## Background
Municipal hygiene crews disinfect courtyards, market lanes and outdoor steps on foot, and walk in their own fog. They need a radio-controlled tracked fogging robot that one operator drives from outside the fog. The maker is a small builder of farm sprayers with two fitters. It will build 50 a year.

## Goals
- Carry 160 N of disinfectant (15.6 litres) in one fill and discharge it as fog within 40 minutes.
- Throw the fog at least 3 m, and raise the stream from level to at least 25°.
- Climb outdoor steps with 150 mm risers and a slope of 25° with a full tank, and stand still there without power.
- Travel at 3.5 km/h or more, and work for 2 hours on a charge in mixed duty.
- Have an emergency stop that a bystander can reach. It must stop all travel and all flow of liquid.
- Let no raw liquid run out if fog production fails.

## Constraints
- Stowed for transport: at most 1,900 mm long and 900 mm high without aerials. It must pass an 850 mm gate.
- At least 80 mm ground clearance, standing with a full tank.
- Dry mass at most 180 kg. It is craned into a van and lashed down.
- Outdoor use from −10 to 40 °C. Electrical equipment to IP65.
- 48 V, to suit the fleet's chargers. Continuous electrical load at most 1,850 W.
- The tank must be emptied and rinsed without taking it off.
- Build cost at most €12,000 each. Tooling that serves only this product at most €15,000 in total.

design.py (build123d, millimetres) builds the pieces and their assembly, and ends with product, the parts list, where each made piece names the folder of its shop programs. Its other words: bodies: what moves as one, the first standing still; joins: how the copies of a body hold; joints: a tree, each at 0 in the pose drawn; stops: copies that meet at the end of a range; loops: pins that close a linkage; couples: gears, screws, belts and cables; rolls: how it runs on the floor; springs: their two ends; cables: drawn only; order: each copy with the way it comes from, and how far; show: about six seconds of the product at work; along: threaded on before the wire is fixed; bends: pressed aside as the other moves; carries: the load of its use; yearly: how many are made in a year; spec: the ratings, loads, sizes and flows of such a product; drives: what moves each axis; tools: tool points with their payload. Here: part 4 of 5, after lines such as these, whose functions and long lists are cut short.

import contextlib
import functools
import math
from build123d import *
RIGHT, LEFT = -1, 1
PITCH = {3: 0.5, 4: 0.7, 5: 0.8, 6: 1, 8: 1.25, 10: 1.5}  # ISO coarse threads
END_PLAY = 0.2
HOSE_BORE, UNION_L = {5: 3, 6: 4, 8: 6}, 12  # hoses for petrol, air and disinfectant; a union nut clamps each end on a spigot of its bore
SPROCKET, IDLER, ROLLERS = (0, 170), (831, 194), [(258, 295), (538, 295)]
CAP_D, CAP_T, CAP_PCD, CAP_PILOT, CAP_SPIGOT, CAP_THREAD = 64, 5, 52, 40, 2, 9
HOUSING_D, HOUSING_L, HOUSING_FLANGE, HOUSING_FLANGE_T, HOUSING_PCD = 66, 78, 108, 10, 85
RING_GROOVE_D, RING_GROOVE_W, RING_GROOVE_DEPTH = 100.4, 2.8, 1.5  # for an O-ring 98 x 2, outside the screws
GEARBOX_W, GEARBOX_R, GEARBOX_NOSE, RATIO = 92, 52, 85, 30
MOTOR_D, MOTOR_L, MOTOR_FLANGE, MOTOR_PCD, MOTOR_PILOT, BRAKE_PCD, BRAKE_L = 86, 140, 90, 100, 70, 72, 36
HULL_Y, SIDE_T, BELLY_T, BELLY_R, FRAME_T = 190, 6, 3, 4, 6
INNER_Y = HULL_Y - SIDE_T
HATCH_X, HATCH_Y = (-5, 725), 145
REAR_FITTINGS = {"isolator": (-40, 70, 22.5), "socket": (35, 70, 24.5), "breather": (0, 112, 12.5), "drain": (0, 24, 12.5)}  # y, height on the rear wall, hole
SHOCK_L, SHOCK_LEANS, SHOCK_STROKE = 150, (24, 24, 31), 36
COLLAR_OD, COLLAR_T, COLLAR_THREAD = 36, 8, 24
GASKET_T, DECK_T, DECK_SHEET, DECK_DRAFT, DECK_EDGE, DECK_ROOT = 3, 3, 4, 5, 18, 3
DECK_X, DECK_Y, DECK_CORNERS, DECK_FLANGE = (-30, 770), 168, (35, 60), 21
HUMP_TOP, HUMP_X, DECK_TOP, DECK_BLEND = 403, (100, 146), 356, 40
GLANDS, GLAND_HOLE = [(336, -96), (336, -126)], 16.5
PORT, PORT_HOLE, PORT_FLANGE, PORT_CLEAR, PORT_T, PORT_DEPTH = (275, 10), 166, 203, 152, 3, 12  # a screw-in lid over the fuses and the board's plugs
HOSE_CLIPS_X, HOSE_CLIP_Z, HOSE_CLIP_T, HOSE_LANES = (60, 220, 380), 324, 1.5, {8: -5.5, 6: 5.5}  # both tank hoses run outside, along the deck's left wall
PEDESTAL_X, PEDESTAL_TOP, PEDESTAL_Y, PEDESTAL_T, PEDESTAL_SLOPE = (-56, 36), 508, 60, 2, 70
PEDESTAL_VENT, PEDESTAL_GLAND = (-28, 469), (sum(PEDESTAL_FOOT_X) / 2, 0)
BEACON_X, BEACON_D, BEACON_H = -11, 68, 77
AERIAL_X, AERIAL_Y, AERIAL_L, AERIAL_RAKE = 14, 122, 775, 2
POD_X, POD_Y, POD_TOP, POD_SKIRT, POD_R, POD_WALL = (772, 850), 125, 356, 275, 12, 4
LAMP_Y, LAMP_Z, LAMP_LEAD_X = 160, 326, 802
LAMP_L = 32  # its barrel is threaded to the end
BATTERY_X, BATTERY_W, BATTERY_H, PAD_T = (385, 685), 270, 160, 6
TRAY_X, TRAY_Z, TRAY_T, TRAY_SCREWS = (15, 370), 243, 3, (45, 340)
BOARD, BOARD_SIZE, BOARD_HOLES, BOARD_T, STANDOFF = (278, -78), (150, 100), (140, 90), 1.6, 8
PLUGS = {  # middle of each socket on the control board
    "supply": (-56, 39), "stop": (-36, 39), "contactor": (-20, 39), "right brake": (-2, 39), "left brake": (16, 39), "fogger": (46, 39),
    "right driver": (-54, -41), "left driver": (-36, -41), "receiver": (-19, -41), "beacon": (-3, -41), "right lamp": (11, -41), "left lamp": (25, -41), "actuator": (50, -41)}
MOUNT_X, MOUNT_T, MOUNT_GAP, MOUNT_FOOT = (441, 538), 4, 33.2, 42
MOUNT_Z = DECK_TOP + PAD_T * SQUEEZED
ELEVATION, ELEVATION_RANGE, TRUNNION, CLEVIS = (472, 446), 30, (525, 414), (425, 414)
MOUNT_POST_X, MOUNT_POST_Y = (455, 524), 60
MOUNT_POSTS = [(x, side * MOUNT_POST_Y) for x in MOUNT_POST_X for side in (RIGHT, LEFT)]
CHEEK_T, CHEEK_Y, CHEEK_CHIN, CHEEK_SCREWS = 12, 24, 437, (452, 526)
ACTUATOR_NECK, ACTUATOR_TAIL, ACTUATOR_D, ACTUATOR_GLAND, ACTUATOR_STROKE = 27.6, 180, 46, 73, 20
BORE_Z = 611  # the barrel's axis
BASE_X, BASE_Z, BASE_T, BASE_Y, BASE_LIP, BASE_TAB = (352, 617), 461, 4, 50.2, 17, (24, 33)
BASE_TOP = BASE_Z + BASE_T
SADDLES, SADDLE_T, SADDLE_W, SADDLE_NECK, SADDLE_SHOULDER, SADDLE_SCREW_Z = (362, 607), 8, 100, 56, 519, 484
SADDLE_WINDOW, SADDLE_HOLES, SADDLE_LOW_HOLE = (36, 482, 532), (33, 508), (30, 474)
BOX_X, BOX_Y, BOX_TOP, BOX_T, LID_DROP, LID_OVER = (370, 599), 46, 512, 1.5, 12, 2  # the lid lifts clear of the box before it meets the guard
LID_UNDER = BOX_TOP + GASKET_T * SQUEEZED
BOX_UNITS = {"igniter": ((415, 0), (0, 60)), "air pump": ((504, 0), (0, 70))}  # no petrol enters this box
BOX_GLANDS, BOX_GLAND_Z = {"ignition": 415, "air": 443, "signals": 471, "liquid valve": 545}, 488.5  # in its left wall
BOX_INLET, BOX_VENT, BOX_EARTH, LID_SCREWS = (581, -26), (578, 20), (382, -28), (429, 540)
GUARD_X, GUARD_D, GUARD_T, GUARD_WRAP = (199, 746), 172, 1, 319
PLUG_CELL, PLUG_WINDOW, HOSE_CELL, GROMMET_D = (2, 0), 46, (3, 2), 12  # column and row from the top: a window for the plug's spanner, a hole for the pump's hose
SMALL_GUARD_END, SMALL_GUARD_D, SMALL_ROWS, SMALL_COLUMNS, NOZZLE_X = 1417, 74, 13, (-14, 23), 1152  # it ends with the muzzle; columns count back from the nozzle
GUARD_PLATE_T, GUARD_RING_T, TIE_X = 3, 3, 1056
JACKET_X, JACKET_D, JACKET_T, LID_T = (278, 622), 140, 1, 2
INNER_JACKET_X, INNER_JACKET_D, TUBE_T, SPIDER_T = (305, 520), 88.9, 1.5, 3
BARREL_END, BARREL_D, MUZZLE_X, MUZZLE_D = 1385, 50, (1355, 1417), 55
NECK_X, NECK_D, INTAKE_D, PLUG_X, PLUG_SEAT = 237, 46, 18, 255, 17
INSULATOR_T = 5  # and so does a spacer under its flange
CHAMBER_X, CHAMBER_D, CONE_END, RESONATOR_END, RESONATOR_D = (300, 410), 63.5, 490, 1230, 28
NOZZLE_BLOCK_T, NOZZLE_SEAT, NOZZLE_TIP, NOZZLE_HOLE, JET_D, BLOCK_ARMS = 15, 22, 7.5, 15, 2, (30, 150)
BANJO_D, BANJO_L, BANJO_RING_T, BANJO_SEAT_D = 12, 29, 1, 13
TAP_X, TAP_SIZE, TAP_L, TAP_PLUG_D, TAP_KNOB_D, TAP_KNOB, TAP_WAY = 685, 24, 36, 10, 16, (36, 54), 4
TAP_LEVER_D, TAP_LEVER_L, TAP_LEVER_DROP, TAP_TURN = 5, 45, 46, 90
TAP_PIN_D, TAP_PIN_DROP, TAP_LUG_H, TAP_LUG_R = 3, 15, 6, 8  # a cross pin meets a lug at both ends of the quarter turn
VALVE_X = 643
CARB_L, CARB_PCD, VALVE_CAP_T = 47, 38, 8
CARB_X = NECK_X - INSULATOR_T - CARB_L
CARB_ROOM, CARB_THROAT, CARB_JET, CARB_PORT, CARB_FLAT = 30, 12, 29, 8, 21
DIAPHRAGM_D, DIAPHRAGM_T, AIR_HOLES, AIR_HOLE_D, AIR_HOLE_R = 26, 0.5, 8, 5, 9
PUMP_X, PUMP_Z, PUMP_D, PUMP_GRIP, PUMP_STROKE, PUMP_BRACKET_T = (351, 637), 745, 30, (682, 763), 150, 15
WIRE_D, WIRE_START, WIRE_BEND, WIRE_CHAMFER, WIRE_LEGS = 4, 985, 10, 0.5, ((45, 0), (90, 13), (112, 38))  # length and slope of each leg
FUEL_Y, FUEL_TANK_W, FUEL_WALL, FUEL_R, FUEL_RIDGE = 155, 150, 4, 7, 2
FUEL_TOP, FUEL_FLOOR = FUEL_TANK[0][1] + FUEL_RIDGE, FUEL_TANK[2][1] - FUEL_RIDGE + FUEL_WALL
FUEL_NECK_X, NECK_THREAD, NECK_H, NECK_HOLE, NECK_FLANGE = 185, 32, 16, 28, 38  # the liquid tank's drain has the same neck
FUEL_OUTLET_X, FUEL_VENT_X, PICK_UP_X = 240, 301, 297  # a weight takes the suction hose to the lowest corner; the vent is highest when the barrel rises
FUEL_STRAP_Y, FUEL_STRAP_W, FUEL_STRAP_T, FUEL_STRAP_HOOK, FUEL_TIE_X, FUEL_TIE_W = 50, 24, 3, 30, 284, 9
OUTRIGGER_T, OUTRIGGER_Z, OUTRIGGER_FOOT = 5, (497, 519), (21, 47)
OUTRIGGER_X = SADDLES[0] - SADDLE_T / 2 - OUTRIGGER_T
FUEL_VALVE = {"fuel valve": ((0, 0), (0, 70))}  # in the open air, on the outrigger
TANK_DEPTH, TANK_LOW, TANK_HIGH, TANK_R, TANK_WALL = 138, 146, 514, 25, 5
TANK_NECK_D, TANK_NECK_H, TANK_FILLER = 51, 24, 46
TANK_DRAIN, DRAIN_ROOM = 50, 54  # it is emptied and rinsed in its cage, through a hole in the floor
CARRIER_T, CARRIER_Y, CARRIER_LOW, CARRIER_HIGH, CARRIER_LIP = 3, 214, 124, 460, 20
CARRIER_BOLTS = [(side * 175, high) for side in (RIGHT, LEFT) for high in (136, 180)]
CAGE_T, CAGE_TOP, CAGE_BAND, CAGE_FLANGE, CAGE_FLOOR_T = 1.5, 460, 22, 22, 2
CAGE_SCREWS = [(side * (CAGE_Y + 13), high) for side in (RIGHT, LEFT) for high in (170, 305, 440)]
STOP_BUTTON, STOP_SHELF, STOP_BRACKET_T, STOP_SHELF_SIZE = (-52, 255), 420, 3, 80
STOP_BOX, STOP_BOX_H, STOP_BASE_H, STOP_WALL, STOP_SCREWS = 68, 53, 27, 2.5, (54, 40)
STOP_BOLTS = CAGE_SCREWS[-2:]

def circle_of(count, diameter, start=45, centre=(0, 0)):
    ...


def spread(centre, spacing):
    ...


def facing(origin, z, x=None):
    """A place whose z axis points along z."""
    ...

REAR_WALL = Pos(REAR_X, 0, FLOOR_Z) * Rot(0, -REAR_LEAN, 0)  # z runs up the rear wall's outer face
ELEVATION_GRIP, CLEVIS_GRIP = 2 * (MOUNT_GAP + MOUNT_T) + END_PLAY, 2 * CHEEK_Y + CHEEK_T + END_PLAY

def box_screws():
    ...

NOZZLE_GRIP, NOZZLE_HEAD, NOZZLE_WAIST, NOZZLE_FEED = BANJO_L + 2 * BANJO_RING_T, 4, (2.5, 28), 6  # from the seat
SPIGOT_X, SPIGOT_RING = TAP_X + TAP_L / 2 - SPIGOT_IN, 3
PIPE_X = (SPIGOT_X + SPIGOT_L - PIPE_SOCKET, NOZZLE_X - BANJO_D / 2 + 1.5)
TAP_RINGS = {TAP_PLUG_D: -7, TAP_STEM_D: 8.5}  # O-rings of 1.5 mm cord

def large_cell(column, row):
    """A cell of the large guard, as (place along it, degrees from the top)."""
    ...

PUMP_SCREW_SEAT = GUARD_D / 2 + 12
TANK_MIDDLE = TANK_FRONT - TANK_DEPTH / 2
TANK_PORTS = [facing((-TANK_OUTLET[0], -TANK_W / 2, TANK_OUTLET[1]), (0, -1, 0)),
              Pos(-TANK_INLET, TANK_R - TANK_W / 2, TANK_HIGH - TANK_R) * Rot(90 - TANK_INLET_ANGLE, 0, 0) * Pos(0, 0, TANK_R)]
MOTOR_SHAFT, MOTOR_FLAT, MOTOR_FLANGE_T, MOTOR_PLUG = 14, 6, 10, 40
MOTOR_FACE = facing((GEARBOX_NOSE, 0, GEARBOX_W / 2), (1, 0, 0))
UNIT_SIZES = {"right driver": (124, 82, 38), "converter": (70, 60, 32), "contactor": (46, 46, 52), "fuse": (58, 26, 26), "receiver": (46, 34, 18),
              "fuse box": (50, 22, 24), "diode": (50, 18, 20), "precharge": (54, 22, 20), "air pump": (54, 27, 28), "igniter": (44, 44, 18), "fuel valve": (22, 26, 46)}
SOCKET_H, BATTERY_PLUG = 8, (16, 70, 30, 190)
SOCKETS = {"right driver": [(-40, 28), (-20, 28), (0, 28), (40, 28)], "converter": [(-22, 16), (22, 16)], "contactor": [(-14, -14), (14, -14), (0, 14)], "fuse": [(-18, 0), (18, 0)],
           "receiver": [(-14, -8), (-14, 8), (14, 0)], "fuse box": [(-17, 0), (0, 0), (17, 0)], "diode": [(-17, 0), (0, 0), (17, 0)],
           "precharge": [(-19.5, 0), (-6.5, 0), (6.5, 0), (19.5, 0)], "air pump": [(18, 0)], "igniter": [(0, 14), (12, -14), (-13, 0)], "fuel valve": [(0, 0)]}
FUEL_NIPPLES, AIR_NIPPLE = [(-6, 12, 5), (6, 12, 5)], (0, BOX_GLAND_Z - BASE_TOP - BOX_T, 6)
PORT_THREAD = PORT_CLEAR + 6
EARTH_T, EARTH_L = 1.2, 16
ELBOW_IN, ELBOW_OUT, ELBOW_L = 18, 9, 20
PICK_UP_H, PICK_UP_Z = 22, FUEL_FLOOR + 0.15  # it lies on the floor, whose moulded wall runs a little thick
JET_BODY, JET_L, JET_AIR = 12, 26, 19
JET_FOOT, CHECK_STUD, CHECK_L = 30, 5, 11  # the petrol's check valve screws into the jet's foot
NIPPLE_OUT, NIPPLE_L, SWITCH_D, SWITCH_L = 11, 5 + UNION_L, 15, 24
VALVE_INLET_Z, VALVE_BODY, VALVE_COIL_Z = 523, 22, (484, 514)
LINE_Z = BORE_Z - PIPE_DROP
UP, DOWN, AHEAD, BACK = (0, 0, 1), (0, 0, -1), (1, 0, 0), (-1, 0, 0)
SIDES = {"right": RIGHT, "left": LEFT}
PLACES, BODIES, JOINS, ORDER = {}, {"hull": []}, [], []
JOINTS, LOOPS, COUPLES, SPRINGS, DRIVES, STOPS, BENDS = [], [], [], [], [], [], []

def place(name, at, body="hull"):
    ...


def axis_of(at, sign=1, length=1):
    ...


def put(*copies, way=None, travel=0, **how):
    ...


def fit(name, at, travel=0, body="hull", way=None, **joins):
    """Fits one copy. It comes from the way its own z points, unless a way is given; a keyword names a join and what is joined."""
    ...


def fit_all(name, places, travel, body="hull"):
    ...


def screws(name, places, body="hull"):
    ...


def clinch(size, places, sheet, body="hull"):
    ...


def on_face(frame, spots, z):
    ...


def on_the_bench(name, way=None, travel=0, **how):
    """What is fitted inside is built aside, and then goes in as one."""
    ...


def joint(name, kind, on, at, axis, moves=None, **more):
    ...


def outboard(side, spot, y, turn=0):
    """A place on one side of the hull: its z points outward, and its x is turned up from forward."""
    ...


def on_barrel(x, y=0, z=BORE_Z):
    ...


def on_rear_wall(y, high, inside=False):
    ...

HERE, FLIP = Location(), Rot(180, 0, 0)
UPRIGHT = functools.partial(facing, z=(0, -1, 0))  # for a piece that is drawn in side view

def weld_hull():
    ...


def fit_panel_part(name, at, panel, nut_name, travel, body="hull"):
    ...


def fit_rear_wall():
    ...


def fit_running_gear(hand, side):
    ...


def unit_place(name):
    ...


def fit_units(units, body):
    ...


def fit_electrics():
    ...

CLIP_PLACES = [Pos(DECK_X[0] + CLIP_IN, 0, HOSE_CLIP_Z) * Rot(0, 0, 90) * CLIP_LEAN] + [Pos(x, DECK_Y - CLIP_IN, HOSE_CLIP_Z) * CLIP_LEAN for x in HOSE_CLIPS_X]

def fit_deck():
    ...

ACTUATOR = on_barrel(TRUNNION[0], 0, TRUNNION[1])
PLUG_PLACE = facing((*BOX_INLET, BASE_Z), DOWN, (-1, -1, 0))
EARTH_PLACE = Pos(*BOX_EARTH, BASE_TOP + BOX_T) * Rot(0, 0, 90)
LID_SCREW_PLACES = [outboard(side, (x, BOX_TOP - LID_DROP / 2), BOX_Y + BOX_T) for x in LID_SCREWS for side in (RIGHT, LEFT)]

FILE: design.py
def fit_mount():
    fit_all("Mount pad", [Pos(0, side * MOUNT_POST_Y, DECK_TOP) for side in (RIGHT, LEFT)], 10)
    pivot, clevis = outboard(LEFT, ELEVATION, -ELEVATION_GRIP / 2), outboard(LEFT, CLEVIS, -CLEVIS_GRIP / 2)
    with on_the_bench("mount", UP, 20):  # the pins bring the four cheeks into line, the base's slots space the cradle, and only then are the feet screwed down
        parts = [place("Actuator case", ACTUATOR, "actuator"), place("Actuator rod", ACTUATOR, "actuator rod")]
        put(*parts)
        for hand, side in SIDES.items():
            with on_the_bench(f"{hand} cradle cheek", (0, side, 0), 30):
                cheek = fit("Cradle cheek", UPRIGHT((0, side * CHEEK_Y, 0)), body="fogger")
                fit("Elevation bush", outboard(side, ELEVATION, CHEEK_Y + CHEEK_T / 2), 15, "fogger", press=cheek)
        fit("Clevis pin", clevis, -70, "fogger")
        fit("Circlip 10", clevis * Pos(0, 0, CLEVIS_GRIP), 10, "fogger")
        for hand, side in SIDES.items():
            fit(f"{hand.capitalize()} mount cheek", HERE, 20, way=(0, side, 0))
        fit("Elevation pin", pivot, -85)
        fit("Circlip 12", pivot * Pos(0, 0, ELEVATION_GRIP), 10)
        fit_all("Trunnion screw", [outboard(side, TRUNNION, ACTUATOR_NECK) for side in (RIGHT, LEFT)], 28, "actuator")
    fit("Fogger base", HERE, 20, "fogger")
    screws("Button screw M8x20, thread lock", on_face(HERE, MOUNT_POSTS, MOUNT_Z + MOUNT_T))
    with on_the_bench("starter box", UP, 40):
        box = fit("Starter box", HERE, body="fogger")
        for x, travel in ((BOX_X[0], -10), (BOX_X[1] - BOX_T, 10)):
            fit("Box end", on_barrel(x, 0, BASE_TOP + BOX_T), travel, "fogger", weld=box)
        clinch(3, [at * Pos(0, 0, -2 * BOX_T) * FLIP for at in LID_SCREW_PLACES], box, "fogger")
        for line, x in BOX_GLANDS.items():
            fit_panel_part("Twin cable gland" if line == "signals" else "Cable gland", outboard(LEFT, (x, BOX_GLAND_Z), BOX_Y), BOX_T, "Lock nut M16", 12, "fogger")
    screws("Button screw M6x16, thread lock", on_face(HERE, box_screws()[0], BASE_TOP + BOX_T), "fogger")
    fit_panel_part("Fogger plug", PLUG_PLACE, BASE_T + BOX_T, "Lock nut M16", 13, "fogger")
    fit_panel_part("Breather", facing((*BOX_VENT, BASE_Z), DOWN), BASE_T + BOX_T, "Lock nut M12", 13, "fogger")
    fit_units(BOX_UNITS, "fogger")
    fit("Earth terminal", EARTH_PLACE, 10, "fogger")
    screws("Button screw M4x8, thread lock", [EARTH_PLACE * Pos(0, 0, EARTH_T)], "fogger")
    joint("elevation", "hinge", "hull", (ELEVATION[0], 0, ELEVATION[1]), (0, -1, 0), "fogger", range=[0, ELEVATION_RANGE])
    joint("actuator", "hinge", "hull", ACTUATOR.position, (0, -1, 0))
    joint("actuator rod", "slide", "actuator", ACTUATOR.position, AHEAD, range=[0, ACTUATOR_STROKE])
    LOOPS.append({"between": ["actuator rod", "fogger"], "at": [CLEVIS[0], 0, CLEVIS[1]], "axis": [0, 1, 0]})
    # 750 N at 3 mm/s on a lever of 32 mm or more. The actuator has no brake: its screw locks itself
    DRIVES.append({"joint": "elevation", "by": parts, "rated": 24, "peak": 36, "speed": 5, "brake": True})


CARBURETTOR = on_barrel(CARB_X)
JET_PLACE = facing((CARB_X + CARB_JET, 0, BORE_Z - CARB_FLAT), DOWN)
CHECK_PLACE = JET_PLACE * Pos(0, 0, JET_FOOT)
NIPPLE_PLACE = outboard(RIGHT, (CARB_X + CARB_PORT, BORE_Z), CARB_FLAT, -35)
SWITCH_PLACE = outboard(LEFT, (CARB_X + CARB_PORT, BORE_Z), CARB_FLAT)
SPARK_PLACE = facing((PLUG_X, 0, BORE_Z + PLUG_SEAT), UP, BACK)
HOSE_HOLE = on_barrel(GUARD_X[0]) * Rot(0, 0, large_cell(*HOSE_CELL)[1]) * facing((0, GUARD_D / 2, large_cell(*HOSE_CELL)[0]), (0, 1, 0))
FUEL_PLACE = Pos(0, FUEL_Y, 0)
FUEL_ELBOW = FUEL_PLACE * Pos(FUEL_OUTLET_X, 0, FUEL_TOP) * Rot(0, 0, 15)


def fit_fuel_tank():
    on, neck = functools.partial(fit, body="fogger"), FUEL_PLACE * Pos(FUEL_NECK_X, 0, FUEL_TOP)
    with on_the_bench("fuel tank", BACK, 20):
        tank = on("Fuel tank", FUEL_PLACE)
        on("Fuel neck", neck, 10, weld=tank)
        pick_up = place("Fuel pick-up", FUEL_PLACE * Pos(PICK_UP_X, 0, PICK_UP_Z), "fogger")
        put(pick_up, path=[[0, 0, 50], [FUEL_NECK_X - PICK_UP_X, 0, 0], [0, 0, 60]])
        on("Fuel outlet", FUEL_ELBOW, 20, snap=tank)
        on("Fuel tank vent", FUEL_PLACE * Pos(FUEL_VENT_X, 0, FUEL_TOP), 15, snap=tank)
        on("Fuel cap", neck * Pos(0, 0, NECK_H), 20)
        for side in (RIGHT, LEFT):
            on("Fuel tank strap", FUEL_PLACE * Pos(0, side * FUEL_STRAP_Y, 0), 45, way=(0, side, 0))
        tie = place("Fuel tank tie", FUEL_PLACE, "fogger")
        put(tie, in_place="tied")
        JOINS.extend([[pick_up, tank, "rests"], [tie, tank, "tie"]])
    bolts = [facing((OUTRIGGER_X + OUTRIGGER_T, FUEL_Y + side * FUEL_STRAP_Y, SADDLE_HOLES[1]), AHEAD) for side in (RIGHT, LEFT)]
    screws("Button screw M5x16", bolts, "fogger")
    fit_all("Lock nut M5", [at * Pos(0, 0, -OUTRIGGER_T - FUEL_STRAP_T) * FLIP for at in bolts], 14, "fogger")


def fit_fogger():
    on = functools.partial(fit, body="fogger")
    with on_the_bench("fogger", UP, 80):
        head = on("Chamber head", on_barrel(NECK_X))
        chamber = on("Combustion chamber", on_barrel(CHAMBER_X[0]), 10, weld=head)
        cone = on("Chamber cone", on_barrel(CHAMBER_X[1]), 10, weld=chamber)
        resonator = on("Resonator", on_barrel(CONE_END), 10, weld=cone)
        block = on("Nozzle block", on_barrel(NOZZLE_X), 90, weld=resonator)
        barrel_at = on_barrel(INNER_JACKET_X[1])
        with on_the_bench("jackets", AHEAD, 960):
            barrel = on("Barrel", barrel_at, weld=block)
            spider = on("Jacket spider", barrel_at, -10, weld=barrel)
            on("Inner jacket", on_barrel(INNER_JACKET_X[0]), -10, weld=spider)
            jacket = on("Outer jacket", on_barrel(JACKET_X[0] + LID_T), -350, weld=spider)
            for x, travel in zip(SADDLES[::-1], (-340, -100)):
                on("Saddle", on_barrel(x), travel, weld=jacket)
        on("Rear lid", on_barrel(JACKET_X[0]), -50, weld=jacket)
        on("Insulator", on_barrel(NECK_X - INSULATOR_T), -10)
        with on_the_bench("air valve", BACK, 12):
            on("Valve cap", CARBURETTOR)
            on("Diaphragm", CARBURETTOR * Pos(0, 0, CAP_SPIGOT), 10)
            on("Diaphragm support", CARBURETTOR * Pos(0, 0, CAP_SPIGOT + DIAPHRAGM_T), 10)
            screws("Button screw M4x16, thread lock", [CARBURETTOR * Pos(0, 0, -VALVE_CAP_T) * FLIP], "fogger")
            on("Carburettor body", CARBURETTOR, 12)
            on("Carburettor O-ring", CARBURETTOR * Pos(0, 0, CARB_L - RING_GROOVE_DEPTH / 2), 10)
        screws("Socket screw M4x70", [at * FLIP for at in on_face(CARBURETTOR, circle_of(2, CARB_PCD), -VALVE_CAP_T)], "fogger")
        on("Fuel jet", JET_PLACE, 25)
        on("Fuel check valve", CHECK_PLACE, 10)
        needle = Pos(CARB_X + CARB_JET, 0, BORE_Z)
        on("Needle nut", needle * Pos(0, 0, CARB_FLAT), 10)
        on("Fuel needle", needle, 30)
        on("Pressure nipple", NIPPLE_PLACE, 10)
        on("Flame switch", SWITCH_PLACE, 10)
        on("Plug cap", SPARK_PLACE, 30, press=on("Spark plug", SPARK_PLACE, 20))
        guard = on("Large guard", on_barrel(GUARD_X[0]), -580)
        screws("Button screw M5x8, thread lock", [outboard(side, (x, BORE_Z), GUARD_D / 2) for x in SADDLES for side in (RIGHT, LEFT)], "fogger")
        on("Guard grommet", HOSE_HOLE, 10, snap=guard)
        plate = on("Guard plate", on_barrel(GUARD_X[1] - GUARD_PLATE_T), 660, weld=[guard, barrel])
        on("Muzzle", on_barrel(MUZZLE_X[0]), 40, weld=barrel)  # before the small guard, which passes over it
        small = on("Small guard", on_barrel(GUARD_X[1]), 680, weld=plate)
        on("Guard ring", on_barrel(SMALL_GUARD_END - GUARD_RING_T), 10, weld=small)
        on("Guard stay", UPRIGHT((GUARD_X[1], 0, BORE_Z + SMALL_GUARD_D / 2)), 10, way=UP, weld=[plate, small])
        nozzle = facing((NOZZLE_X, 0, BORE_Z - NOZZLE_SEAT), DOWN)
        on("Sealing ring", nozzle, 30)
        with on_the_bench("liquid line", DOWN, 110):
            tap_at = Pos(TAP_X, 0, LINE_Z)
            tap = on("Tap body", tap_at)
            with on_the_bench("liquid pipe", AHEAD, 12):
                pipe, spigot = on("Liquid pipe", on_barrel(PIPE_X[0], 0, LINE_Z)), on_barrel(SPIGOT_X, 0, LINE_Z)
                on("Banjo", nozzle * Pos(0, 0, BANJO_RING_T), 10, way=AHEAD, weld=pipe)
                on("Pipe spigot", spigot, -10, weld=pipe)
                on("Tap O-ring", spigot * Pos(0, 0, SPIGOT_RING), -10)
            with on_the_bench("tap plug", DOWN, 35):
                stem = fit("Tap plug", tap_at, body="tap")
                pin = fit("Tap stop pin", outboard(RIGHT, (TAP_X, LINE_Z - TAP_PIN_DROP), -TAP_SIZE / 2), 25, "tap", press=stem)
                fit("Tap lever", outboard(RIGHT, (TAP_X, LINE_Z - TAP_LEVER_DROP), -TAP_KNOB_D / 2), 20, "tap", press=stem)
                rings = [fit(name, tap_at * Pos(0, 0, z), 30, "tap") for name, z in zip(("Tap O-ring", "Tap stem O-ring"), TAP_RINGS.values())]
            fit("Circlip 8", tap_at * Pos(0, 0, TAP_SIZE / 2 + END_PLAY / 2), 10, "tap")
            on("Liquid valve", HERE, 12, way=BACK, glue=tap)  # anaerobic sealant makes the thread tight, and holds the tap with its knob down
        screws("Button screw M5x12, thread lock", [facing((SADDLES[1] + SADDLE_T / 2 + 6, side * SADDLE_HOLES[0], SADDLE_HOLES[1]), AHEAD) for side in (RIGHT, LEFT)], "fogger")
        on("Sealing ring", nozzle * Pos(0, 0, NOZZLE_GRIP - BANJO_RING_T), 10)
        on("Dosing nozzle", nozzle, 45)
        put(place("Pipe tie", on_barrel(TIE_X), "fogger"), in_place="tied")
        JOINS.append(["Pipe tie-1", small, "tie"])
        on("Aiming wire", Pos(WIRE_START, 0, BORE_Z + (SMALL_GUARD_D + WIRE_D) / 2), 10, weld=small)
        for x in SADDLES:
            on("Pump bracket", on_barrel(x), 20, way=UP)
            fit("Socket screw M4x20, thread lock", Pos(x, 0, BORE_Z + PUMP_SCREW_SEAT), 90, "fogger")
        pump = on_barrel(PUMP_X[0], 0, PUMP_Z)
        put(place("Pump barrel", pump, "fogger"), place("Pump handle", pump, "pump handle"), way=AHEAD, travel=300)
        fit_all("Pump screw", [Pos(x, 0, PUMP_Z + PUMP_D / 2 + 12) for x in SADDLES], 15, "fogger")
        on("Outrigger", on_barrel(OUTRIGGER_X, 0, 0), -10)
        screws("Button screw M5x12, thread lock", [facing((OUTRIGGER_X, *spot), BACK) for spot in (SADDLE_HOLES, SADDLE_LOW_HOLE)], "fogger")
        fit_units(FUEL_VALVE, "fogger")
        fit_fuel_tank()
    screws("Button screw M5x12, thread lock", [outboard(side, (x, SADDLE_SCREW_Z), BASE_Y + BASE_T) for x in SADDLES for side in (RIGHT, LEFT)], "fogger")
    with on_the_bench("starter lid", path=[[0, 0, LID_DROP + 0.5], [0, -120, 0]]):  # it goes on last, from the side, when all lines are joined
        on("Lid gasket", Pos(sum(BOX_X) / 2, 0, LID_UNDER - GASKET_T), -20, glue=on("Starter lid", HERE))
    screws("Button screw M3x6, thread lock", LID_SCREW_PLACES, "fogger")
    joint("tap", "hinge", "fogger", tap_at.position, UP, range=[0, TAP_TURN], holds_by=[rings[0], tap])
    STOPS.extend({"joint": "tap", "at": turn, "between": [pin, tap]} for turn in (0, TAP_TURN))
    joint("pump handle", "slide", "fogger", pump.position, AHEAD, range=[0, PUMP_STROKE], holds_by="hand")


TANK_ELBOWS = [REAR_WALL * port * Rot(0, 0, turn) for port, turn in zip(TANK_PORTS, (30, -35))]
STOP_FOOT = REAR_WALL * Pos(*STOP_BUTTON, STOP_SHELF)
STOP_PLACE = STOP_FOOT * Pos(0, 0, STOP_BOX_H)


def fit_tank():
    behind, drain = axis_of(on_rear_wall(0, 0)), REAR_WALL * Pos(-TANK_DRAIN, 0, TANK_LOW) * FLIP
    with on_the_bench("tank carrier", behind, 30):
        clinch(5, [on_rear_wall(*spot) * FLIP for spot in CAGE_SCREWS], fit("Tank carrier", REAR_WALL))
    screws("Button screw M6x12, thread lock", [on_rear_wall(*bolt) * Pos(0, 0, CARRIER_T) for bolt in CARRIER_BOLTS])
    with on_the_bench("tank cage", behind, 20):
        floor = fit("Cage floor", REAR_WALL * Pos(TANK_MIDDLE - 0.5, 0, TANK_LOW))
        fit("Tank cage", REAR_WALL, 10, weld=floor)
    screws("Button screw M5x8, thread lock", [on_rear_wall(*spot) * Pos(0, 0, CARRIER_T + CAGE_T) for spot in CAGE_SCREWS if spot not in STOP_BOLTS])
    with on_the_bench("liquid tank", axis_of(REAR_WALL), 330):
        tank = fit("Liquid tank", REAR_WALL, rests=floor)
        fit("Tank neck", REAR_WALL * Pos(TANK_MIDDLE, 0, TANK_HIGH), 10, weld=tank)
        fit("Drain neck", drain, 10, weld=tank)
    fit("Tank cap", REAR_WALL * Pos(TANK_MIDDLE, 0, TANK_HIGH + TANK_NECK_H), 25)
    fit("Drain cap", drain * Pos(0, 0, NECK_H), 20)
    for name, at in zip(("Tank outlet", "Tank air inlet"), TANK_ELBOWS):
        fit(name, at, 20, snap=tank)


def fit_stop():
    with on_the_bench("stop bracket", axis_of(on_rear_wall(0, 0)), 20):
        clinch(4, [at * FLIP for at in on_face(STOP_FOOT, spread((0, 0), STOP_SCREWS), -STOP_BRACKET_T)], fit("Stop bracket", REAR_WALL))
    screws("Button screw M5x12, thread lock", [on_rear_wall(*spot) * Pos(0, 0, CARRIER_T + CAGE_T + STOP_BRACKET_T) for spot in STOP_BOLTS])
    fit("Stop button box", STOP_FOOT, 10)
    screws("Button screw M4x8, nylon patch", on_face(STOP_FOOT, spread((0, 0), STOP_SCREWS), STOP_WALL))  # a liquid lock would crack the box
    with on_the_bench("stop button", axis_of(STOP_PLACE), 30):
        fit("Stop button lid", STOP_PLACE * FLIP)
        button = [place("Stop button body", STOP_PLACE), place("Stop button head", STOP_PLACE, "stop button")]
        put(*button, way=axis_of(STOP_PLACE), travel=16)
        fit("Stop button nut", STOP_PLACE * Pos(0, 0, -STOP_WALL) * FLIP, 14)
        fit("Stop button contacts", STOP_PLACE, -10)
    joint("stop button", "slide", "hull", STOP_PLACE.position, axis_of(STOP_PLACE, -1), range=[0, 5], holds_by=button)


weld_hull()
for hand_and_side in SIDES.items():
    fit_running_gear(*hand_and_side)
fit_rear_wall()
fit_electrics()
fit_deck()
fit_mount()
fit_fogger()
fit_tank()
fit_stop()


# ---------------------------------------------------------------- cables and hoses

def cable(d, *corners, finish="black rubber"):
    """A run through its corners, rounded to 3.3 diameters. A corner lies on the hull, unless it names a body as its fourth item."""
    points, bodies = [Vector(*tuple(c)[:3]) for c in corners], [(*c, "hull")[3] for c in corners]
    ways = [(b - a).normalized() for a, b in zip(points, points[1:])]
    through = [(bodies[0], points[0], ways[0])]
    for body, point, before, after in zip(bodies[1:], points[1:], ways, ways[1:]):
        reach = 3.3 * d * math.tan(math.radians(before.get_angle(after) / 2))
        through += [(body, point - before * reach, before), (body, point + after * reach, after)]
    through.append((bodies[-1], points[-1], ways[-1]))
    return {"d": d, "finish": finish, "through": [[body, list(point), list(way)] for body, point, way in through]}


def aboard(*corners):
    return [(*corner, "fogger") for corner in corners]


def tip(at, x=0, y=0, z=0):
    return tuple((at * Pos(x, y, z)).position)


def socket(name, k):
    kind = name.replace("left", "right")
    return tip(unit_place(name), *SOCKETS[kind][k], UNIT_SIZES[kind][2] + SOCKET_H)


def plug(name):
    return BOARD[0] + PLUGS[name][0], BOARD[1] + PLUGS[name][1], TRAY_Z + STANDOFF + BOARD_T + 6


def rise(end, z):
    """A lead that leaves its socket upward."""
    return [end, (*end[:2], z)]


def arch(d, start, end, z, **look):
    return cable(d, *rise(start, z), *rise(end, z)[::-1], **look)


def from_below(d, corners, window, end, z, **look):
    """From under the tray, up through its window, to a socket on it."""
    return cable(d, *corners, (*window, corners[-1][2]), (*window, z), *rise(end, z)[::-1], **look)


def elbow_run(at, length):
    return [tip(at, ELBOW_L, 0, ELBOW_OUT), tip(at, ELBOW_L + length, 0, ELBOW_OUT)]


def gland(k, *heights):
    return [(*GLANDS[k], z) for z in heights]


def mouth(name, y, z, _):
    """Where a hose enters a unit's union."""
    return tip(unit_place(name), -UNIT_SIZES[name][0] / 2 - UNION_L, y, z)


def box_gland(line, *depths, across=0):
    return [(BOX_GLANDS[line] + across, y, BOX_GLAND_Z) for y in depths]


def round_the_deck(hose, rises_at, rises_to):
    """From the right rear corner, through the clips behind the hump and along the left wall, and up toward the fogger."""
    (x, _, z), (_, y, _) = [tip(clip, 0, HOSE_LANES[hose], HOSE_CLIP_T + hose / 2 + 0.5) for clip in CLIP_PLACES[:2]]
    return [(x, -DECK_Y, z), (x, y, z), (rises_at, y, z), (rises_at, y, rises_to)]


def stud(y):
    return [tip(on_rear_wall(*REAR_FITTINGS["isolator"][:2]), y, 0, -BELLY_T - depth) for depth in (48, 75)]


def lamp_lead(hand, side):
    hatch = HATCH_X[1] - 18
    return cable(3.5, *rise(plug(f"{hand} lamp"), 316), (400, side * 110, 316), (hatch, side * 110, 316), (hatch, side * 110, 272), (LAMP_LEAD_X, side * LAMP_Y, 272),
                 (LAMP_LEAD_X, side * LAMP_Y, LAMP_Z), (POD_X[1] - LAMP_L, side * LAMP_Y, LAMP_Z))


RED = {"finish": "red rubber"}
POLE_X, POLE_Z = BATTERY_X[0] - BATTERY_PLUG[0], BATTERY_PLUG[3]
MOTOR_Y, MOTOR_TOP = INNER_Y - GEARBOX_W / 2, SPROCKET[1] + MOTOR_D / 2
BRAKE_X = SPROCKET[0] + GEARBOX_NOSE + MOTOR_L + BRAKE_L / 2
FOGGER_PINS, EARTH_END = (*BOX_INLET, BASE_Z + 12), [tip(EARTH_PLACE, EARTH_L + x, 0, 2.1) for x in (12, 0)]
FUEL_OUT, FUEL_IN = [mouth("fuel valve", *spot) for spot in FUEL_NIPPLES]
TWIN = 2.4  # a twin gland's holes, from its middle
TWIN_HOLES = [[(PEDESTAL_GLAND[0], side * TWIN, z) for z in (338, 446)] for side in (RIGHT, LEFT)]
# Under the guard's left side, tied to its mesh, each line has a lane of its own (y, z)
AIR_LANE, SPARK_LANE, PETROL_LANE, SWITCH_LANE, LIQUID_LANE, PRESSURE_LANE = (48, 531), (60, 539), (73, 522), (77, 564), (60, 526), (-14, 521)
SWITCH_BOW = (180, 86, 566)  # the flame switch's lead swings clear of the guard's cut edge

# Rails
#   48 V, 37 A rated and 72 A peak, 10 mm2: battery (80 A, with its own protection) > 80 A fuse > isolator > contactor > both motor drivers.
#   48 V, 1.5 mm2, behind the fuse box, which is fed in 10 mm2 from between isolator and contactor: 10 A fuse > converter, and
#       charging socket > diode > 15 A fuse. The socket's pins are never live; the pack charges with the key in and the stop button pressed.
#       The 10 A fuse also feeds the precharge unit, which fills the drivers' capacitors with 1.2 A at most before it closes the contactor.
#   24 V, 10 A, 1.5 mm2: converter > control board, "supply". The board's 5 A fuse guards its outgoing leads, and the converter's 10 A blow it.
#   24 V safe, 5 A: the same through the stop button's NC contacts ("stop"). It feeds the contactor's coil, both brakes, the actuator and the fogger,
#       so the button cuts the drives, lets the brakes close and shuts both valves.
#   5 V, 1 A: regulator on the board > microcontroller, radio receiver and the actuator's potentiometer.
# Loads and sensors
#   Each track motor, 18 A rated and 36 A peak: its driver; phases, Hall sensors and encoder share one cable. The driver takes speed and direction from
#       the board and gives back its speed ("right driver", "left driver").
#   Each brake, 0.8 A: a MOSFET with a flyback diode ("right brake", "left brake"). Contactor coil, 0.25 A: likewise ("contactor"),
#       through the precharge unit, whose relay opens with it.
#   Actuator, 0.85 A, and its potentiometer: H-bridge and analogue input ("actuator").
#   Igniter, starting air pump, fuel valve and liquid valve, 1.2 A in all: four MOSFETs, one cable to the fogger's plug ("fogger"). Its ground core and
#       the igniter's earth lead end on a terminal on the fogger's base, so that the spark returns from the plug's shell through the engine's steel.
#   Flame switch: a digital input, in the same cable. The fuel valve is pulsed for a start of 10 s at most; after that both valves stay open only
#       while the switch is closed, and so shut when the flame goes out or the lead breaks.
#   Beacon and two lamps, 0.4 A: two MOSFETs. Receiver: serial input ("receiver"), and a coaxial lead to each aerial.
CABLES = [
    from_below(6, [(POLE_X, 22, POLE_Z), (220, 22, POLE_Z)], (148, 10), socket("fuse", 0), 320, **RED),
    from_below(6, stud(12), (138, -2), socket("fuse", 1), 333, **RED),
    from_below(6, stud(-12), (100, 10), socket("contactor", 0), 326, **RED),
    *[arch(6, socket("contactor", 1), socket(f"{hand} driver", 0), z, **RED) for hand, z in (("right", 340), ("left", 333))],
    *[from_below(6, [(POLE_X, y, POLE_Z), (220, y, POLE_Z)], window, socket(f"{hand} driver", 1), 312) for hand, y, window in (("right", -26, (150, -12)), ("left", -16, (112, 12)))],
    arch(6, socket("contactor", 0), socket("fuse box", 0), 327, **RED),
    arch(3.5, socket("fuse box", 1), socket("converter", 0), 299, **RED), arch(3.5, socket("left driver", 1), socket("converter", 0), 304),
    from_below(6, [tip(on_rear_wall(*REAR_FITTINGS["socket"][:2]), z=-28), (20, REAR_FITTINGS["socket"][0], 174)], (90, -10), socket("diode", 1), 305),
    arch(3.5, socket("diode", 2), socket("fuse box", 2), 290, **RED), arch(3.5, socket("diode", 0), socket("left driver", 1), 314),
    arch(5, socket("converter", 1), plug("supply"), 312), arch(4, socket("precharge", 0), plug("contactor"), 286), arch(3.5, socket("receiver", 2), plug("receiver"), 292),
    arch(4, socket("precharge", 1), socket("contactor", 2), 321),
    arch(3.5, socket("fuse box", 1), socket("precharge", 3), 290, **RED), arch(3.5, socket("precharge", 2), socket("contactor", 1), 318, **RED),
    *[from_below(8, [(SPROCKET[0] + GEARBOX_NOSE + MOTOR_PLUG, side * (MOTOR_Y - 13), MOTOR_TOP + 6), (125, side * 100, MOTOR_TOP + 6), (90, side * 60, 208)], (72, side * 6), socket(f"{hand} driver", 2), 322)
      for hand, side in SIDES.items()],
    *[arch(4, socket(f"{hand} driver", 3), plug(f"{hand} driver"), 304) for hand in SIDES],
    *[from_below(4, [(BRAKE_X, side * (MOTOR_Y - 43.5), SPROCKET[1]), (BRAKE_X, side * 60, SPROCKET[1])], (126, side * 15), plug(f"{hand} brake"), 298) for hand, side in SIDES.items()],
    *[cable(3, *rise(socket("receiver", k), 341), (AERIAL_X, side * AERIAL_Y, 346), (AERIAL_X, side * AERIAL_Y, HUMP_TOP - 11)) for k, side in enumerate((RIGHT, LEFT))],
    cable(4, *rise(plug("stop"), 338), *TWIN_HOLES[0], (0, -14, 446), (-40, 10, 415), (-40, 232, 415), *[tip(STOP_FOOT, x, 0, STOP_BASE_H / 2) for x in (76, 10)]),
    cable(3.5, *rise(plug("beacon"), 330), (90, 14, 330), *TWIN_HOLES[1], (BEACON_X, 0, 470), (BEACON_X, 0, PEDESTAL_TOP - 10)),
    *[lamp_lead(hand, side) for hand, side in SIDES.items()],
    cable(8, *rise(plug("fogger"), 282), *gland(0, 325, 392), (292, -85, 448), *aboard((400, -85, 448), (522, -85, 448), tip(PLUG_PLACE, 20, 0, 13))),
    cable(6, *rise(plug("actuator"), 290), *gland(1, 325, 388), (304, -112, 428), (450, -98, 414), (TRUNNION[0] + ACTUATOR_GLAND, -66, TRUNNION[1], "actuator"),
          (TRUNNION[0] + ACTUATOR_GLAND, -ACTUATOR_D / 2 - 11, TRUNNION[1], "actuator")),
    # In the starter box, and out of it
    cable(2.5, *aboard(*rise(FOGGER_PINS, 504), *rise(socket("igniter", 1), 504)[::-1])),
    cable(2.5, *aboard(*rise(FOGGER_PINS, 511), *rise(socket("air pump", 0), 511)[::-1])),
    cable(2.5, *aboard(*rise(FOGGER_PINS, 500), (540, -32, 500), (EARTH_END[0][0] + 12, -32, 500), (*EARTH_END[0][:2], 490), *EARTH_END)),
    cable(2.5, *aboard(*rise(socket("igniter", 2), 503), (*EARTH_END[0][:2], 503), *EARTH_END), finish="green rubber"),
    cable(4.5, *aboard(*rise(FOGGER_PINS, BOX_GLAND_Z), *box_gland("liquid valve", -12, 86), (VALVE_X, 86, 499), (VALVE_X, 14, 499))),
    cable(4, *aboard(*rise(FOGGER_PINS, 498), (560, 20, 498), *box_gland("signals", 20, 100, across=-TWIN), (445, FUEL_Y, SADDLE_HOLES[1]), socket("fuel valve", 0))),
    cable(4, *aboard(*rise(FOGGER_PINS, 503), (564, 25, 503), *box_gland("signals", 24, 86, across=TWIN), (BOX_GLANDS["signals"], *SWITCH_LANE), (JACKET_X[0], *SWITCH_LANE),
                     SWITCH_BOW, tip(SWITCH_PLACE, z=SWITCH_L + 20), tip(SWITCH_PLACE, z=SWITCH_L))),
    cable(5, *aboard(*box_gland("ignition", SOCKETS["igniter"][0][1] + 6, 88), (BOX_GLANDS["ignition"], 88, SPARK_LANE[1]), (385, *SPARK_LANE), (290, *SPARK_LANE), (262, 50, 524), (238, 14, 520),
                     (230, 25, 570), (215, 52, 620), (207, 36, 678), tip(SPARK_PLACE, 48, 0, 50), tip(SPARK_PLACE, 24, 0, 50))),  # ignition lead
    # Starting air: the hand pump and the air pump, each with its check valve, blow round the petrol jet
    cable(6, *aboard((PUMP_X[0] - UNION_L, 0, PUMP_Z), (305, 0, PUMP_Z), tip(HOSE_HOLE, z=24), tip(HOSE_HOLE, z=-16), (240, -48, 630),
                     *[tip(JET_PLACE, 0, y, JET_AIR) for y in (52, JET_BODY / 2 + UNION_L)])),
    cable(6, *aboard(mouth("air pump", *AIR_NIPPLE), *box_gland("air", 0, 92), (BOX_GLANDS["air"], 92, 545), (418, *AIR_LANE), (290, *AIR_LANE), (256, 8, 517),
                     *[tip(JET_PLACE, x, 0, JET_AIR) for x in (42, JET_BODY / 2 + UNION_L)])),
    # Petrol, in FKM hose and never under pressure: from the weight in the tank through the solenoid valve and the check valve to the jet
    cable(5, *aboard(tip(FUEL_ELBOW, z=-ELBOW_IN), tip(FUEL_ELBOW, z=-40), *rise((PICK_UP_X, FUEL_Y, PICK_UP_Z + PICK_UP_H), FUEL_TOP - 40)[::-1])),
    cable(5, *aboard(*elbow_run(FUEL_ELBOW, 44), *rise(FUEL_IN, FUEL_TOP + ELBOW_OUT)[::-1])),
    cable(5, *aboard(*rise(FUEL_OUT, 558), (336, *PETROL_LANE), (226, *PETROL_LANE), *rise(tip(CHECK_PLACE, z=CHECK_L + UNION_L), 517)[::-1])),
    # Disinfectant: pressure to the tank's top, liquid from its floor to the valve. Neither hose enters the hull
    cable(6, *elbow_run(TANK_ELBOWS[1], 40), (-84, -226, 500), (-70, -226, 360), (-36, -226, 330), *round_the_deck(6, 412, 384),
          *aboard((346, PRESSURE_LANE[0], 440), (346, *PRESSURE_LANE), (258, *PRESSURE_LANE), *[tip(NIPPLE_PLACE, x, 0, NIPPLE_OUT) for x in (74, NIPPLE_L)])),
    cable(8, tip(TANK_ELBOWS[0], z=-ELBOW_IN), tip(TANK_ELBOWS[0], z=-45), tip(REAR_WALL, TANK_MIDDLE - 25, 0, TANK_LOW + TANK_WALL + 6)),
    cable(8, *elbow_run(TANK_ELBOWS[0], 14), (-70, -224, 296), (-32, -224, 314), *round_the_deck(8, 438, 422),
          *aboard((334, LIQUID_LANE[0], 440), (334, *LIQUID_LANE), (VALVE_X, LIQUID_LANE[0], VALVE_INLET_Z), (VALVE_X, VALVE_BODY / 2 + UNION_L, VALVE_INLET_Z))),
]


# ---------------------------------------------------------------- pieces

STEEL, C45, ALLOY_STEEL, STAINLESS, BRASS, FOAM = "mild steel S235", "steel C45", "alloy steel 42CrMo4", "stainless steel 304", "brass C360", "foam"
ALUMINIUM, SHEET_ALUMINIUM = "aluminium 6061-T6", "aluminium 5052-H32"
DARK, YELLOW, YELLOW_PLASTIC, ZINC, BRIGHT = "#3b4149 paint", "#dcc81e paint", "#dcc81e plastic", "zinc steel", "stainless steel"
GOLD, TAUPE, OLIVE, BLACK = "#dfb262 anodised aluminium", "#a8998c anodised aluminium", "#574a30 anodised aluminium", "black anodised aluminium"
GEARBOX = "right-angle planetary gearbox 30:1, hollow shaft 25 mm, 150 N m"
MOTOR = "brushless motor 48 V 750 W, 3000 rpm, 2.4 N m, with Hall sensors and encoder"
BRAKE = "spring-applied brake 4 N m, 24 V 20 W, bore 14, 87 x 36"
DAMPER = "oil damper for a coil-over shock, 150 mm between 12 mm eyes, 36 mm stroke, with bump stop"
ELEVATOR = "inline linear actuator 24 V 20 W, 750 N, 3 mm/s, 20 mm stroke, self-locking, with end switches and potentiometer"
ISOLATOR = "battery isolator switch 48 V 100 A, M22, with key"
STOP = "latching emergency stop button in a box 68 x 68 x 53 with gland, 40 mm mushroom, two NC contacts 24 V 10 A, IP65"
PORT_UNIT = "screw-in inspection port, 152 mm clear, with O-ring, watertight"
BEACON = "LED warning beacon, red, 24 V 3 W, M12 stud"
PUMP = "hand air pump 30 x 286, 150 mm stroke, with check valve, union for hose 4 x 6"


def thread(size, start, way, length, male=False, pitch=None):
    return {"male": male, "d": size, "pitch": pitch or PITCH[size], "from": list(start), "to": list(Vector(start) + Vector(way) * length)}

def sold(name, material, finish, grams, *threads, **more):
    return {"bought": name, "material": material, "finish": finish, "grams": grams, **({"threads": list(threads)} if threads else {}), **more}


MADE = {  # material and finish
    "Belly": (STEEL, DARK),
    "Side plate": (STEEL, DARK),
    "Cross member": (STEEL, DARK),
    "Side angle": (STEEL, DARK),
    "Top frame": (STEEL, DARK),
    "Lifting eye": ("structural steel S355", ZINC),
    "Drive shaft": (C45, ZINC),
    "Bearing housing": (ALUMINIUM, BLACK),
    "Seal sleeve": (STAINLESS, BRIGHT),
    "End washer": (C45, ZINC),
    "Sprocket": (ALUMINIUM, TAUPE),
    "Sprocket cap": (ALUMINIUM, GOLD),
    "Hub cap": (ALUMINIUM, GOLD),
    "Roller post": (ALUMINIUM, TAUPE),
    "Roller axle": (C45, ZINC),
    "Carrier roller": (ALUMINIUM, GOLD),
    "Pivot stub": (ALLOY_STEEL, ZINC),
    "Idler slide": ("aluminium 7075-T6", BLACK),
    "Idler axle": (ALLOY_STEEL, ZINC),
    "Tension lug": (ALUMINIUM, BLACK),
    "Idler clamp": (ALUMINIUM, GOLD),
    "Idler": (ALUMINIUM, TAUPE),
    "Right spring bracket": (ALUMINIUM, TAUPE),
    "Left spring bracket": (ALUMINIUM, TAUPE),
    "Swing arm": (ALUMINIUM, GOLD),
    "Front arm": (ALUMINIUM, TAUPE),
    "Wheel axle": (ALLOY_STEEL, ZINC),
    "Shock pin": (ALLOY_STEEL, ZINC),
    "Spring": ("spring steel", "black paint"),
    "Spring collar": (ALUMINIUM, BLACK),
    "Road wheel": (ALUMINIUM, OLIVE),
    "Front road wheel": (ALUMINIUM, TAUPE),
    "Battery pad": (FOAM, "black rubber"),
    "Battery strap": (SHEET_ALUMINIUM, "aluminium"),
    "Electronics tray": (SHEET_ALUMINIUM, "aluminium"),
    "Control board": ("FR4", "green plastic"),
    "Bridge plate": (STEEL, DARK),
    "Mount post": (C45, ZINC),
    "Deck gasket": (FOAM, "black rubber"),
    "Deck": ("ASA", YELLOW_PLASTIC),
    "Pedestal": (STEEL, YELLOW),
    "Right lamp pod": ("PA12", YELLOW),
    "Left lamp pod": ("PA12", YELLOW),
    "Mount pad": (FOAM, "black rubber"),
    "Right mount cheek": (STEEL, YELLOW),
    "Left mount cheek": (STEEL, YELLOW),
    "Cradle cheek": (ALUMINIUM, YELLOW),
    "Elevation pin": (C45, ZINC),
    "Clevis pin": (ALLOY_STEEL, ZINC),
    "Fogger base": (STAINLESS, BRIGHT),
    "Starter box": (STAINLESS, BRIGHT),
    "Starter lid": (STAINLESS, BRIGHT),
    "Box end": (STAINLESS, BRIGHT),
    "Lid gasket": (FOAM, "black rubber"),
    "Chamber head": (STAINLESS, BRIGHT),
    "Combustion chamber": (STAINLESS, BRIGHT),
    "Chamber cone": (STAINLESS, BRIGHT),
    "Resonator": (STAINLESS, BRIGHT),
    "Nozzle block": (STAINLESS, BRIGHT),
    "Barrel": (STAINLESS, BRIGHT),
    "Jacket spider": (STAINLESS, BRIGHT),
    "Inner jacket": (STAINLESS, BRIGHT),
    "Outer jacket": (STAINLESS, BRIGHT),
    "Saddle": (STAINLESS, BRIGHT),
    "Rear lid": (STAINLESS, BRIGHT),
    "Muzzle": (STAINLESS, BRIGHT),
    "Insulator": ("phenolic laminate", "#6b4a2b plastic"),
    "Valve cap": (ALUMINIUM, "aluminium"),
    "Diaphragm": ("PTFE", "white plastic"),
    "Diaphragm support": (ALUMINIUM, "aluminium"),
    "Carburettor body": (ALUMINIUM, "aluminium"),
    "Fuel needle": (BRASS, "brass"),
    "Large guard": (STAINLESS, BRIGHT),
    "Guard plate": (STAINLESS, BRIGHT),
    "Small guard": (STAINLESS, BRIGHT),
    "Guard ring": (STAINLESS, BRIGHT),
    "Guard stay": (STAINLESS, BRIGHT),
    "Aiming wire": (STAINLESS, BRIGHT),
    "Dosing nozzle": (STAINLESS, BRIGHT),
    "Tap body": (BRASS, "brass"),
    "Tap plug": (BRASS, "brass"),
    "Liquid pipe": (STAINLESS, BRIGHT),
    "Banjo": (STAINLESS, BRIGHT),
    "Pipe spigot": (STAINLESS, BRIGHT),
    "Pump bracket": (ALUMINIUM, "#a3202c paint"),
    "Fuel tank": ("HDPE", "#dcd47c plastic"),
    "Fuel tank strap": (STAINLESS, BRIGHT),
    "Outrigger": (STAINLESS, BRIGHT),
    "Tank carrier": (STEEL, YELLOW),
    "Tank cage": (STAINLESS, BRIGHT),
    "Cage floor": (STAINLESS, BRIGHT),
    "Liquid tank": ("HDPE", "#f1efdc plastic"),
    "Stop bracket": (STEEL, YELLOW),
}
BOUGHT = {
    "Track": sold("endless toothed rubber track belt 150 x 64 x 36, steel cords", "rubber", "black rubber", 8200),
    "Gearbox case": sold(GEARBOX, "aluminium", "aluminium", 3100, *[thread(8, (*spot, GEARBOX_W), DOWN, 18) for spot in circle_of(4, HOUSING_PCD)],
                         *[thread(6, (MOTOR_FACE * Pos(*spot)).position, BACK, 14) for spot in circle_of(4, MOTOR_PCD)]),
    "Gearbox output": sold(GEARBOX, "steel", "bright steel", 540),
    "Gearbox input": sold(GEARBOX, "steel", "bright steel", 190),
    "Motor stator": sold(MOTOR, "aluminium", "black paint", 2900, *[thread(4, (*spot, MOTOR_L), DOWN, 12) for spot in circle_of(3, BRAKE_PCD, 90)]),
    "Motor rotor": sold(MOTOR, "steel", "bright steel", 1200),
    "Brake body": sold(BRAKE, "steel", "zinc steel", 850),
    "Brake disc": sold(BRAKE, "steel", "blackened steel", 100),
    "Damper body": sold(DAMPER, "aluminium", "black paint", 110, thread(COLLAR_THREAD, (0, 0, SHOCK_L - 13), DOWN, 35, True, 1.5)),
    "Damper rod": sold(DAMPER, "steel", "blackened steel", 80),
    "Bump stop": sold(DAMPER, "rubber", "black rubber", 5),
    "Actuator case": sold(ELEVATOR, "aluminium", "black paint", 950, *[thread(8, (side * ACTUATOR_NECK, 0, 0), (-side, 0, 0), 15) for side in (RIGHT, LEFT)]),
    "Actuator rod": sold(ELEVATOR, "stainless steel", "stainless steel", 130),
    "Battery": sold("lithium battery pack 48 V 40 Ah, 80 A, with BMS protection and thermistor", "aluminium", "dark blue paint", 17000),
    "Motor driver": sold("brushless motor driver 48 V, 30 A, 60 A peak, Hall and encoder inputs", "aluminium", "black paint", 600),
    "Converter": sold("DC-DC converter 48 V to 24 V, 10 A, fused", "aluminium", "aluminium", 280),
    "Contactor": sold("DC contactor 48 V 100 A, coil 24 V 6 W", "PA6", "black plastic", 300),
    "Precharge unit": sold("precharge unit 48 V with relay and 47 ohm resistor, closes a 24 V contactor after 0.5 s", "aluminium", "black paint", 45),
    "Fuse holder": sold("fuse holder with MIDI fuse 80 A 58 V", "PA6", "black plastic", 60),
    "Fuse box": sold("two-way fuse box, common feed, with blade fuses 10 A and 15 A, 58 V", "PA6", "black plastic", 40),
    "Charging diode": sold("ideal diode module 60 V 20 A", "aluminium", "black paint", 35),
    "Radio receiver": sold("radio control receiver 433 MHz, 5 V, serial output, two aerial sockets", "aluminium", "black paint", 45),
    "Starting air pump": sold("diaphragm air pump 24 V 8 W with check valve, union for hose 4 x 6", "PA6", "black plastic", 90),
    "Igniter": sold("spark igniter module 24 V 10 W, 15 kV, potted, with earth terminal", "PA6", "black plastic", 80),
    "Earth terminal": sold("crimp ring terminal M4, 2.5 mm2", "copper", "tin", 1),
    "Fuel valve": sold("petrol solenoid valve 24 V 4 W, normally closed, FKM seals, IP65, unions for hose 3 x 5", "brass", "brass", 90),
    "Flame switch": sold("pressure switch M5 with check valve and bleed, closes above 0.1 bar, IP65", "stainless steel", "stainless steel", 22, thread(5, (0, 0, 0), DOWN, 5, True)),
    "Liquid valve": sold("solenoid valve 24 V 6 W, normally closed, 4 mm, FKM seals, IP65, union for hose 6 x 8, on a foot", "stainless steel", "stainless steel", 260, thread(8, (TAP_X - TAP_L / 2, 0, LINE_Z), AHEAD, 8, True)),
    "Isolator": sold(ISOLATOR, "PA6", "black plastic", 130, thread(22, (0, 0, 0), UP, 20, True, 1.5)),
    "Isolator key": sold(ISOLATOR, "PA6", "red plastic", 15),
    "Charging socket": sold("charging socket M24, 2 pins, 48 V 20 A, IP67, with cap", "PA6", "black plastic", 30, thread(24, (0, 0, 0), DOWN, 14, True, 1.5)),
    "Breather": sold("membrane breather vent M12 x 1.5, 16 l/min at 70 mbar, IP67", "PA6", "black plastic", 3, thread(12, (0, 0, 0), DOWN, 11, True, 1.5)),
    "Hull drain": sold("one-way enclosure drain M12 x 1.5, IP66", "PA6", "black plastic", 3, thread(12, (0, 0, 0), DOWN, 11, True, 1.5)),
    "Service port": sold(PORT_UNIT, "ASA", YELLOW_PLASTIC, 75, thread(PORT_THREAD, (0, 0, PORT_T), DOWN, PORT_DEPTH, pitch=3)),
    "Service lid": sold(PORT_UNIT, "ASA", YELLOW_PLASTIC, 95, thread(PORT_THREAD, (0, 0, PORT_T), DOWN, PORT_DEPTH, True, 3)),
    "Hose clip": sold("self-adhesive twin clip for hoses of 6 and 8 mm", "PA6", "black plastic", 2),
    "Stop button box": sold(STOP, "PC", "grey plastic", 35),
    "Stop button lid": sold(STOP, "PC", YELLOW_PLASTIC, 30),
    "Stop button body": sold(STOP, "PA6", "black plastic", 14, thread(22, (0, 0, 0), DOWN, 13, True, 1.5)),
    "Stop button head": sold(STOP, "PA6", "red plastic", 14),
    "Stop button nut": sold(STOP, "PA6", "grey plastic", 4, thread(22, (0, 0, 0), UP, 6, pitch=1.5)),
    "Stop button contacts": sold(STOP, "PA6", "grey plastic", 28),
    "Beacon base": sold(BEACON, "ABS", "black plastic", 60, thread(12, (0, 0, 0), DOWN, 10, True, 1.5), thread(BEACON_D - 6, (0, 0, 12), DOWN, 9, True, 2)),
    "Beacon dome": sold(BEACON, "PC", "#c8141e plastic", 70, thread(BEACON_D - 6, (0, 0, 12), DOWN, 8, pitch=2)),
    "Control aerial": sold("whip aerial 433 MHz, three loading coils, M12 through mount", "stainless steel", "black paint", 150, thread(12, (0, 0, 0), DOWN, 11, True, 1.5)),
    "Telemetry aerial": sold("whip aerial 433 MHz, one loading coil, M12 through mount", "stainless steel", "black paint", 130, thread(12, (0, 0, 0), DOWN, 11, True, 1.5)),
    "Head lamp": sold("LED lamp 22 mm, white, 24 V 3 W, IP67", "PC", "white plastic", 25, thread(22, (0, 0, 0), DOWN, LAMP_L, True, 1.5)),
    "Fogger plug": sold("circular connector M16, 8 pins, 5 A, keyed, with angled plug", "zinc", "black plastic", 35, thread(16, (0, 0, 0), DOWN, 12, True, 1.5)),
    "Cable gland": sold("nylon gland M16 x 1.5 with its seal, for cable of 4.5 to 10 mm, IP68", "PA6", "black plastic", 7, thread(16, (0, 0, 0), DOWN, 8, True, 1.5)),
    "Twin cable gland": sold("nylon gland M16 x 1.5 with a two-hole seal for cables of 4 mm, IP68", "PA6", "black plastic", 7, thread(16, (0, 0, 0), DOWN, 8, True, 1.5)),
    "Spark plug": sold("spark plug M10 x 1, 8.6 mm reach", "steel", "white plastic", 22, thread(10, (0, 0, 0), DOWN, 8.6, True, 1)),
    "Plug cap": sold("spark plug cap, angled, silicone", "silicone", "#e08a2c rubber", 14),
    "Fuel jet": sold("air-blast fuel jet M6, 1.2 mm, petrol port M5, unions for two hoses 4 x 6", "brass", "brass", 40, thread(6, (0, 0, 0), DOWN, 12, True),
                     thread(5, (0, 0, JET_FOOT), DOWN, CHECK_STUD + 1)),
    "Fuel check valve": sold("petrol check valve M5 with FKM seal, springless ball, opens at 2 mbar, union for hose 3 x 5", "brass", "brass", 11, thread(5, (0, 0, 0), DOWN, CHECK_STUD, True)),
    "Pressure nipple": sold("swivel elbow M5 with check valve, union for hose 4 x 6", "brass", "brass", 14, thread(5, (0, 0, 0), DOWN, 5, True)),
    "Sealing ring": sold("flat sealing ring DIN 7603 8 x 12 x 1, copper, for M8", "copper", "copper", 0.5),
    "Pump barrel": sold(PUMP, "aluminium", "aluminium", 130),
    "Pump handle": sold(PUMP, "PA6", "black plastic", 70),
    "Pipe tie": sold("stainless cable tie 4.6 x 300", "stainless steel", "stainless steel", 3, flexible=True),
    "Fuel tank tie": sold("cable tie 9 x 530, UV-stabilised", "PA6", "#dcd47c plastic", 7, flexible=True),
    "Tank neck": sold("spin-weld filler neck 51 mm", "HDPE", "#f1efdc plastic", 20, thread(TANK_NECK_D, (0, 0, TANK_NECK_H), DOWN, 19, True, 4)),
    "Drain neck": sold("spin-weld filler neck 32 mm, for a 5 mm wall", "HDPE", "#f1efdc plastic", 7, thread(NECK_THREAD, (0, 0, NECK_H), DOWN, 13, True, 3)),
    "Fuel neck": sold("spin-weld filler neck 32 mm, for a 4 mm wall", "HDPE", "#dcd47c plastic", 7, thread(NECK_THREAD, (0, 0, NECK_H), DOWN, 13, True, 3)),
    "Tank cap": sold("tank cap 51 mm with EPDM seal and relief valve, 0.45 bar", "HDPE", "#6e2a2c plastic", 18, thread(TANK_NECK_D, (0, 0, 0), DOWN, 17, pitch=4)),
    "Drain cap": sold("tank cap 32 mm with EPDM seal", "HDPE", "#f1efdc plastic", 8, thread(NECK_THREAD, (0, 0, 0), DOWN, 12, pitch=3)),
    "Fuel cap": sold("fuel cap 32 mm with FKM seal", "HDPE", "black plastic", 8, thread(NECK_THREAD, (0, 0, 0), DOWN, 12, pitch=3)),
    "Tank outlet": sold("barbed push-in tank elbow with FKM bush, 10 mm hole, 5 mm wall, union for hose 6 x 8", "acetal", "black plastic", 5),
    "Tank air inlet": sold("barbed push-in tank elbow with FKM bush, 10 mm hole, 6 mm wall, union for hose 4 x 6", "acetal", "black plastic", 4),
    "Fuel outlet": sold("barbed push-in tank elbow with FKM bush, 10 mm hole, 4 mm wall, union for hose 3 x 5", "acetal", "black plastic", 4),
    "Fuel tank vent": sold("barbed push-in fuel tank vent with roll-over ball and FKM bush, 10 mm hole, 4 mm wall", "acetal", "black plastic", 3),
    "Fuel pick-up": sold("weighted fuel pick-up filter for hose 3 x 5", "brass", "brass", 18),
    "Bearing 6205 inner ring": {"bought": "BEARING 6205"},
    "Bearing 6205 outer ring": {"bought": "BEARING 6205"},
    "Bearing 6203 inner ring": {"bought": "BEARING 6203"},
    "Bearing 6203 outer ring": {"bought": "BEARING 6203"},
    "Bearing 6001 inner ring": {"bought": "BEARING 6001"},
    "Bearing 6001 outer ring": {"bought": "BEARING 6001"},
    "Pivot bush": sold("flanged sintered bush 20 x 26 x 15, flange 32 x 3", "sintered bronze", "bronze", 27),
    "Elevation bush": sold("flanged sintered bush 12 x 18 x 12, flange 24 x 3", "sintered bronze", "bronze", 15),
    "Shaft seal": sold("rotary shaft seal 30 x 47 x 7, type A, nbr", "rubber", "black rubber", 16),
    "Housing O-ring": {"bought": "ORING 98x2"},
    "Stub O-ring": {"bought": "ORING 28x2"},
    "Bonded seal": sold("bonded seal washer M8, 8.7 x 14 x 1, steel and NBR", "steel", "zinc steel", 0.6),
    "Sealing washer": sold("sealing washer M5, 5.3 x 16 x 2, stainless and EPDM", "stainless steel", "stainless steel", 1.5),
    "Tap O-ring": {"bought": "ORING 7.5x1.5", "material": "rubber FKM"},
    "Tap stem O-ring": {"bought": "ORING 5.5x1.5", "material": "rubber FKM"},
    "Carburettor O-ring": {"bought": "ORING 22x2", "material": "rubber FKM"},
    "Key": sold("parallel key DIN6885 A 8 x 7 x 32, steel C45", "steel C45", "bright steel", 13),
    "Circlip 8": sold("shaft circlip DIN 471 8 x 0.8", "spring steel", "blackened steel", 0.2, flexible=True),
    "Circlip 10": sold("shaft circlip DIN 471 10 x 1", "spring steel", "blackened steel", 0.3, flexible=True),
    "Circlip 12": sold("shaft circlip DIN 471 12 x 1", "spring steel", "blackened steel", 0.5, flexible=True),
    "Circlip 17": sold("shaft circlip DIN 471 17 x 1", "spring steel", "blackened steel", 0.8, flexible=True),
    "Circlip 20": sold("shaft circlip DIN 471 20 x 1.2", "spring steel", "blackened steel", 1.3, flexible=True),
    "Tap lever": {"bought": "ISO2338 5x45", "material": "stainless steel", "finish": "stainless steel"},
    "Tap stop pin": {"bought": "ISO2338 3x24", "material": "stainless steel", "finish": "stainless steel"},
    "Guide screw": {"bought": "ISO4017 M10x30"},
    "Guide washer": {"bought": "ISO7089 M10"},
    "Clamp stud": {"bought": "ISO4026 M10x50"},
    "Trunnion screw": sold("shoulder screw 10 x 10, M8, ISO 7379, 12.9, with thread lock", "alloy steel 12.9", "blackened steel", 20, thread(8, (0, 0, -2.6), DOWN, 10.4, True)),
    "Tension screw": {"bought": "ISO4017 M8x60"},
    "Tension nut": {"bought": "ISO4035 M8"},
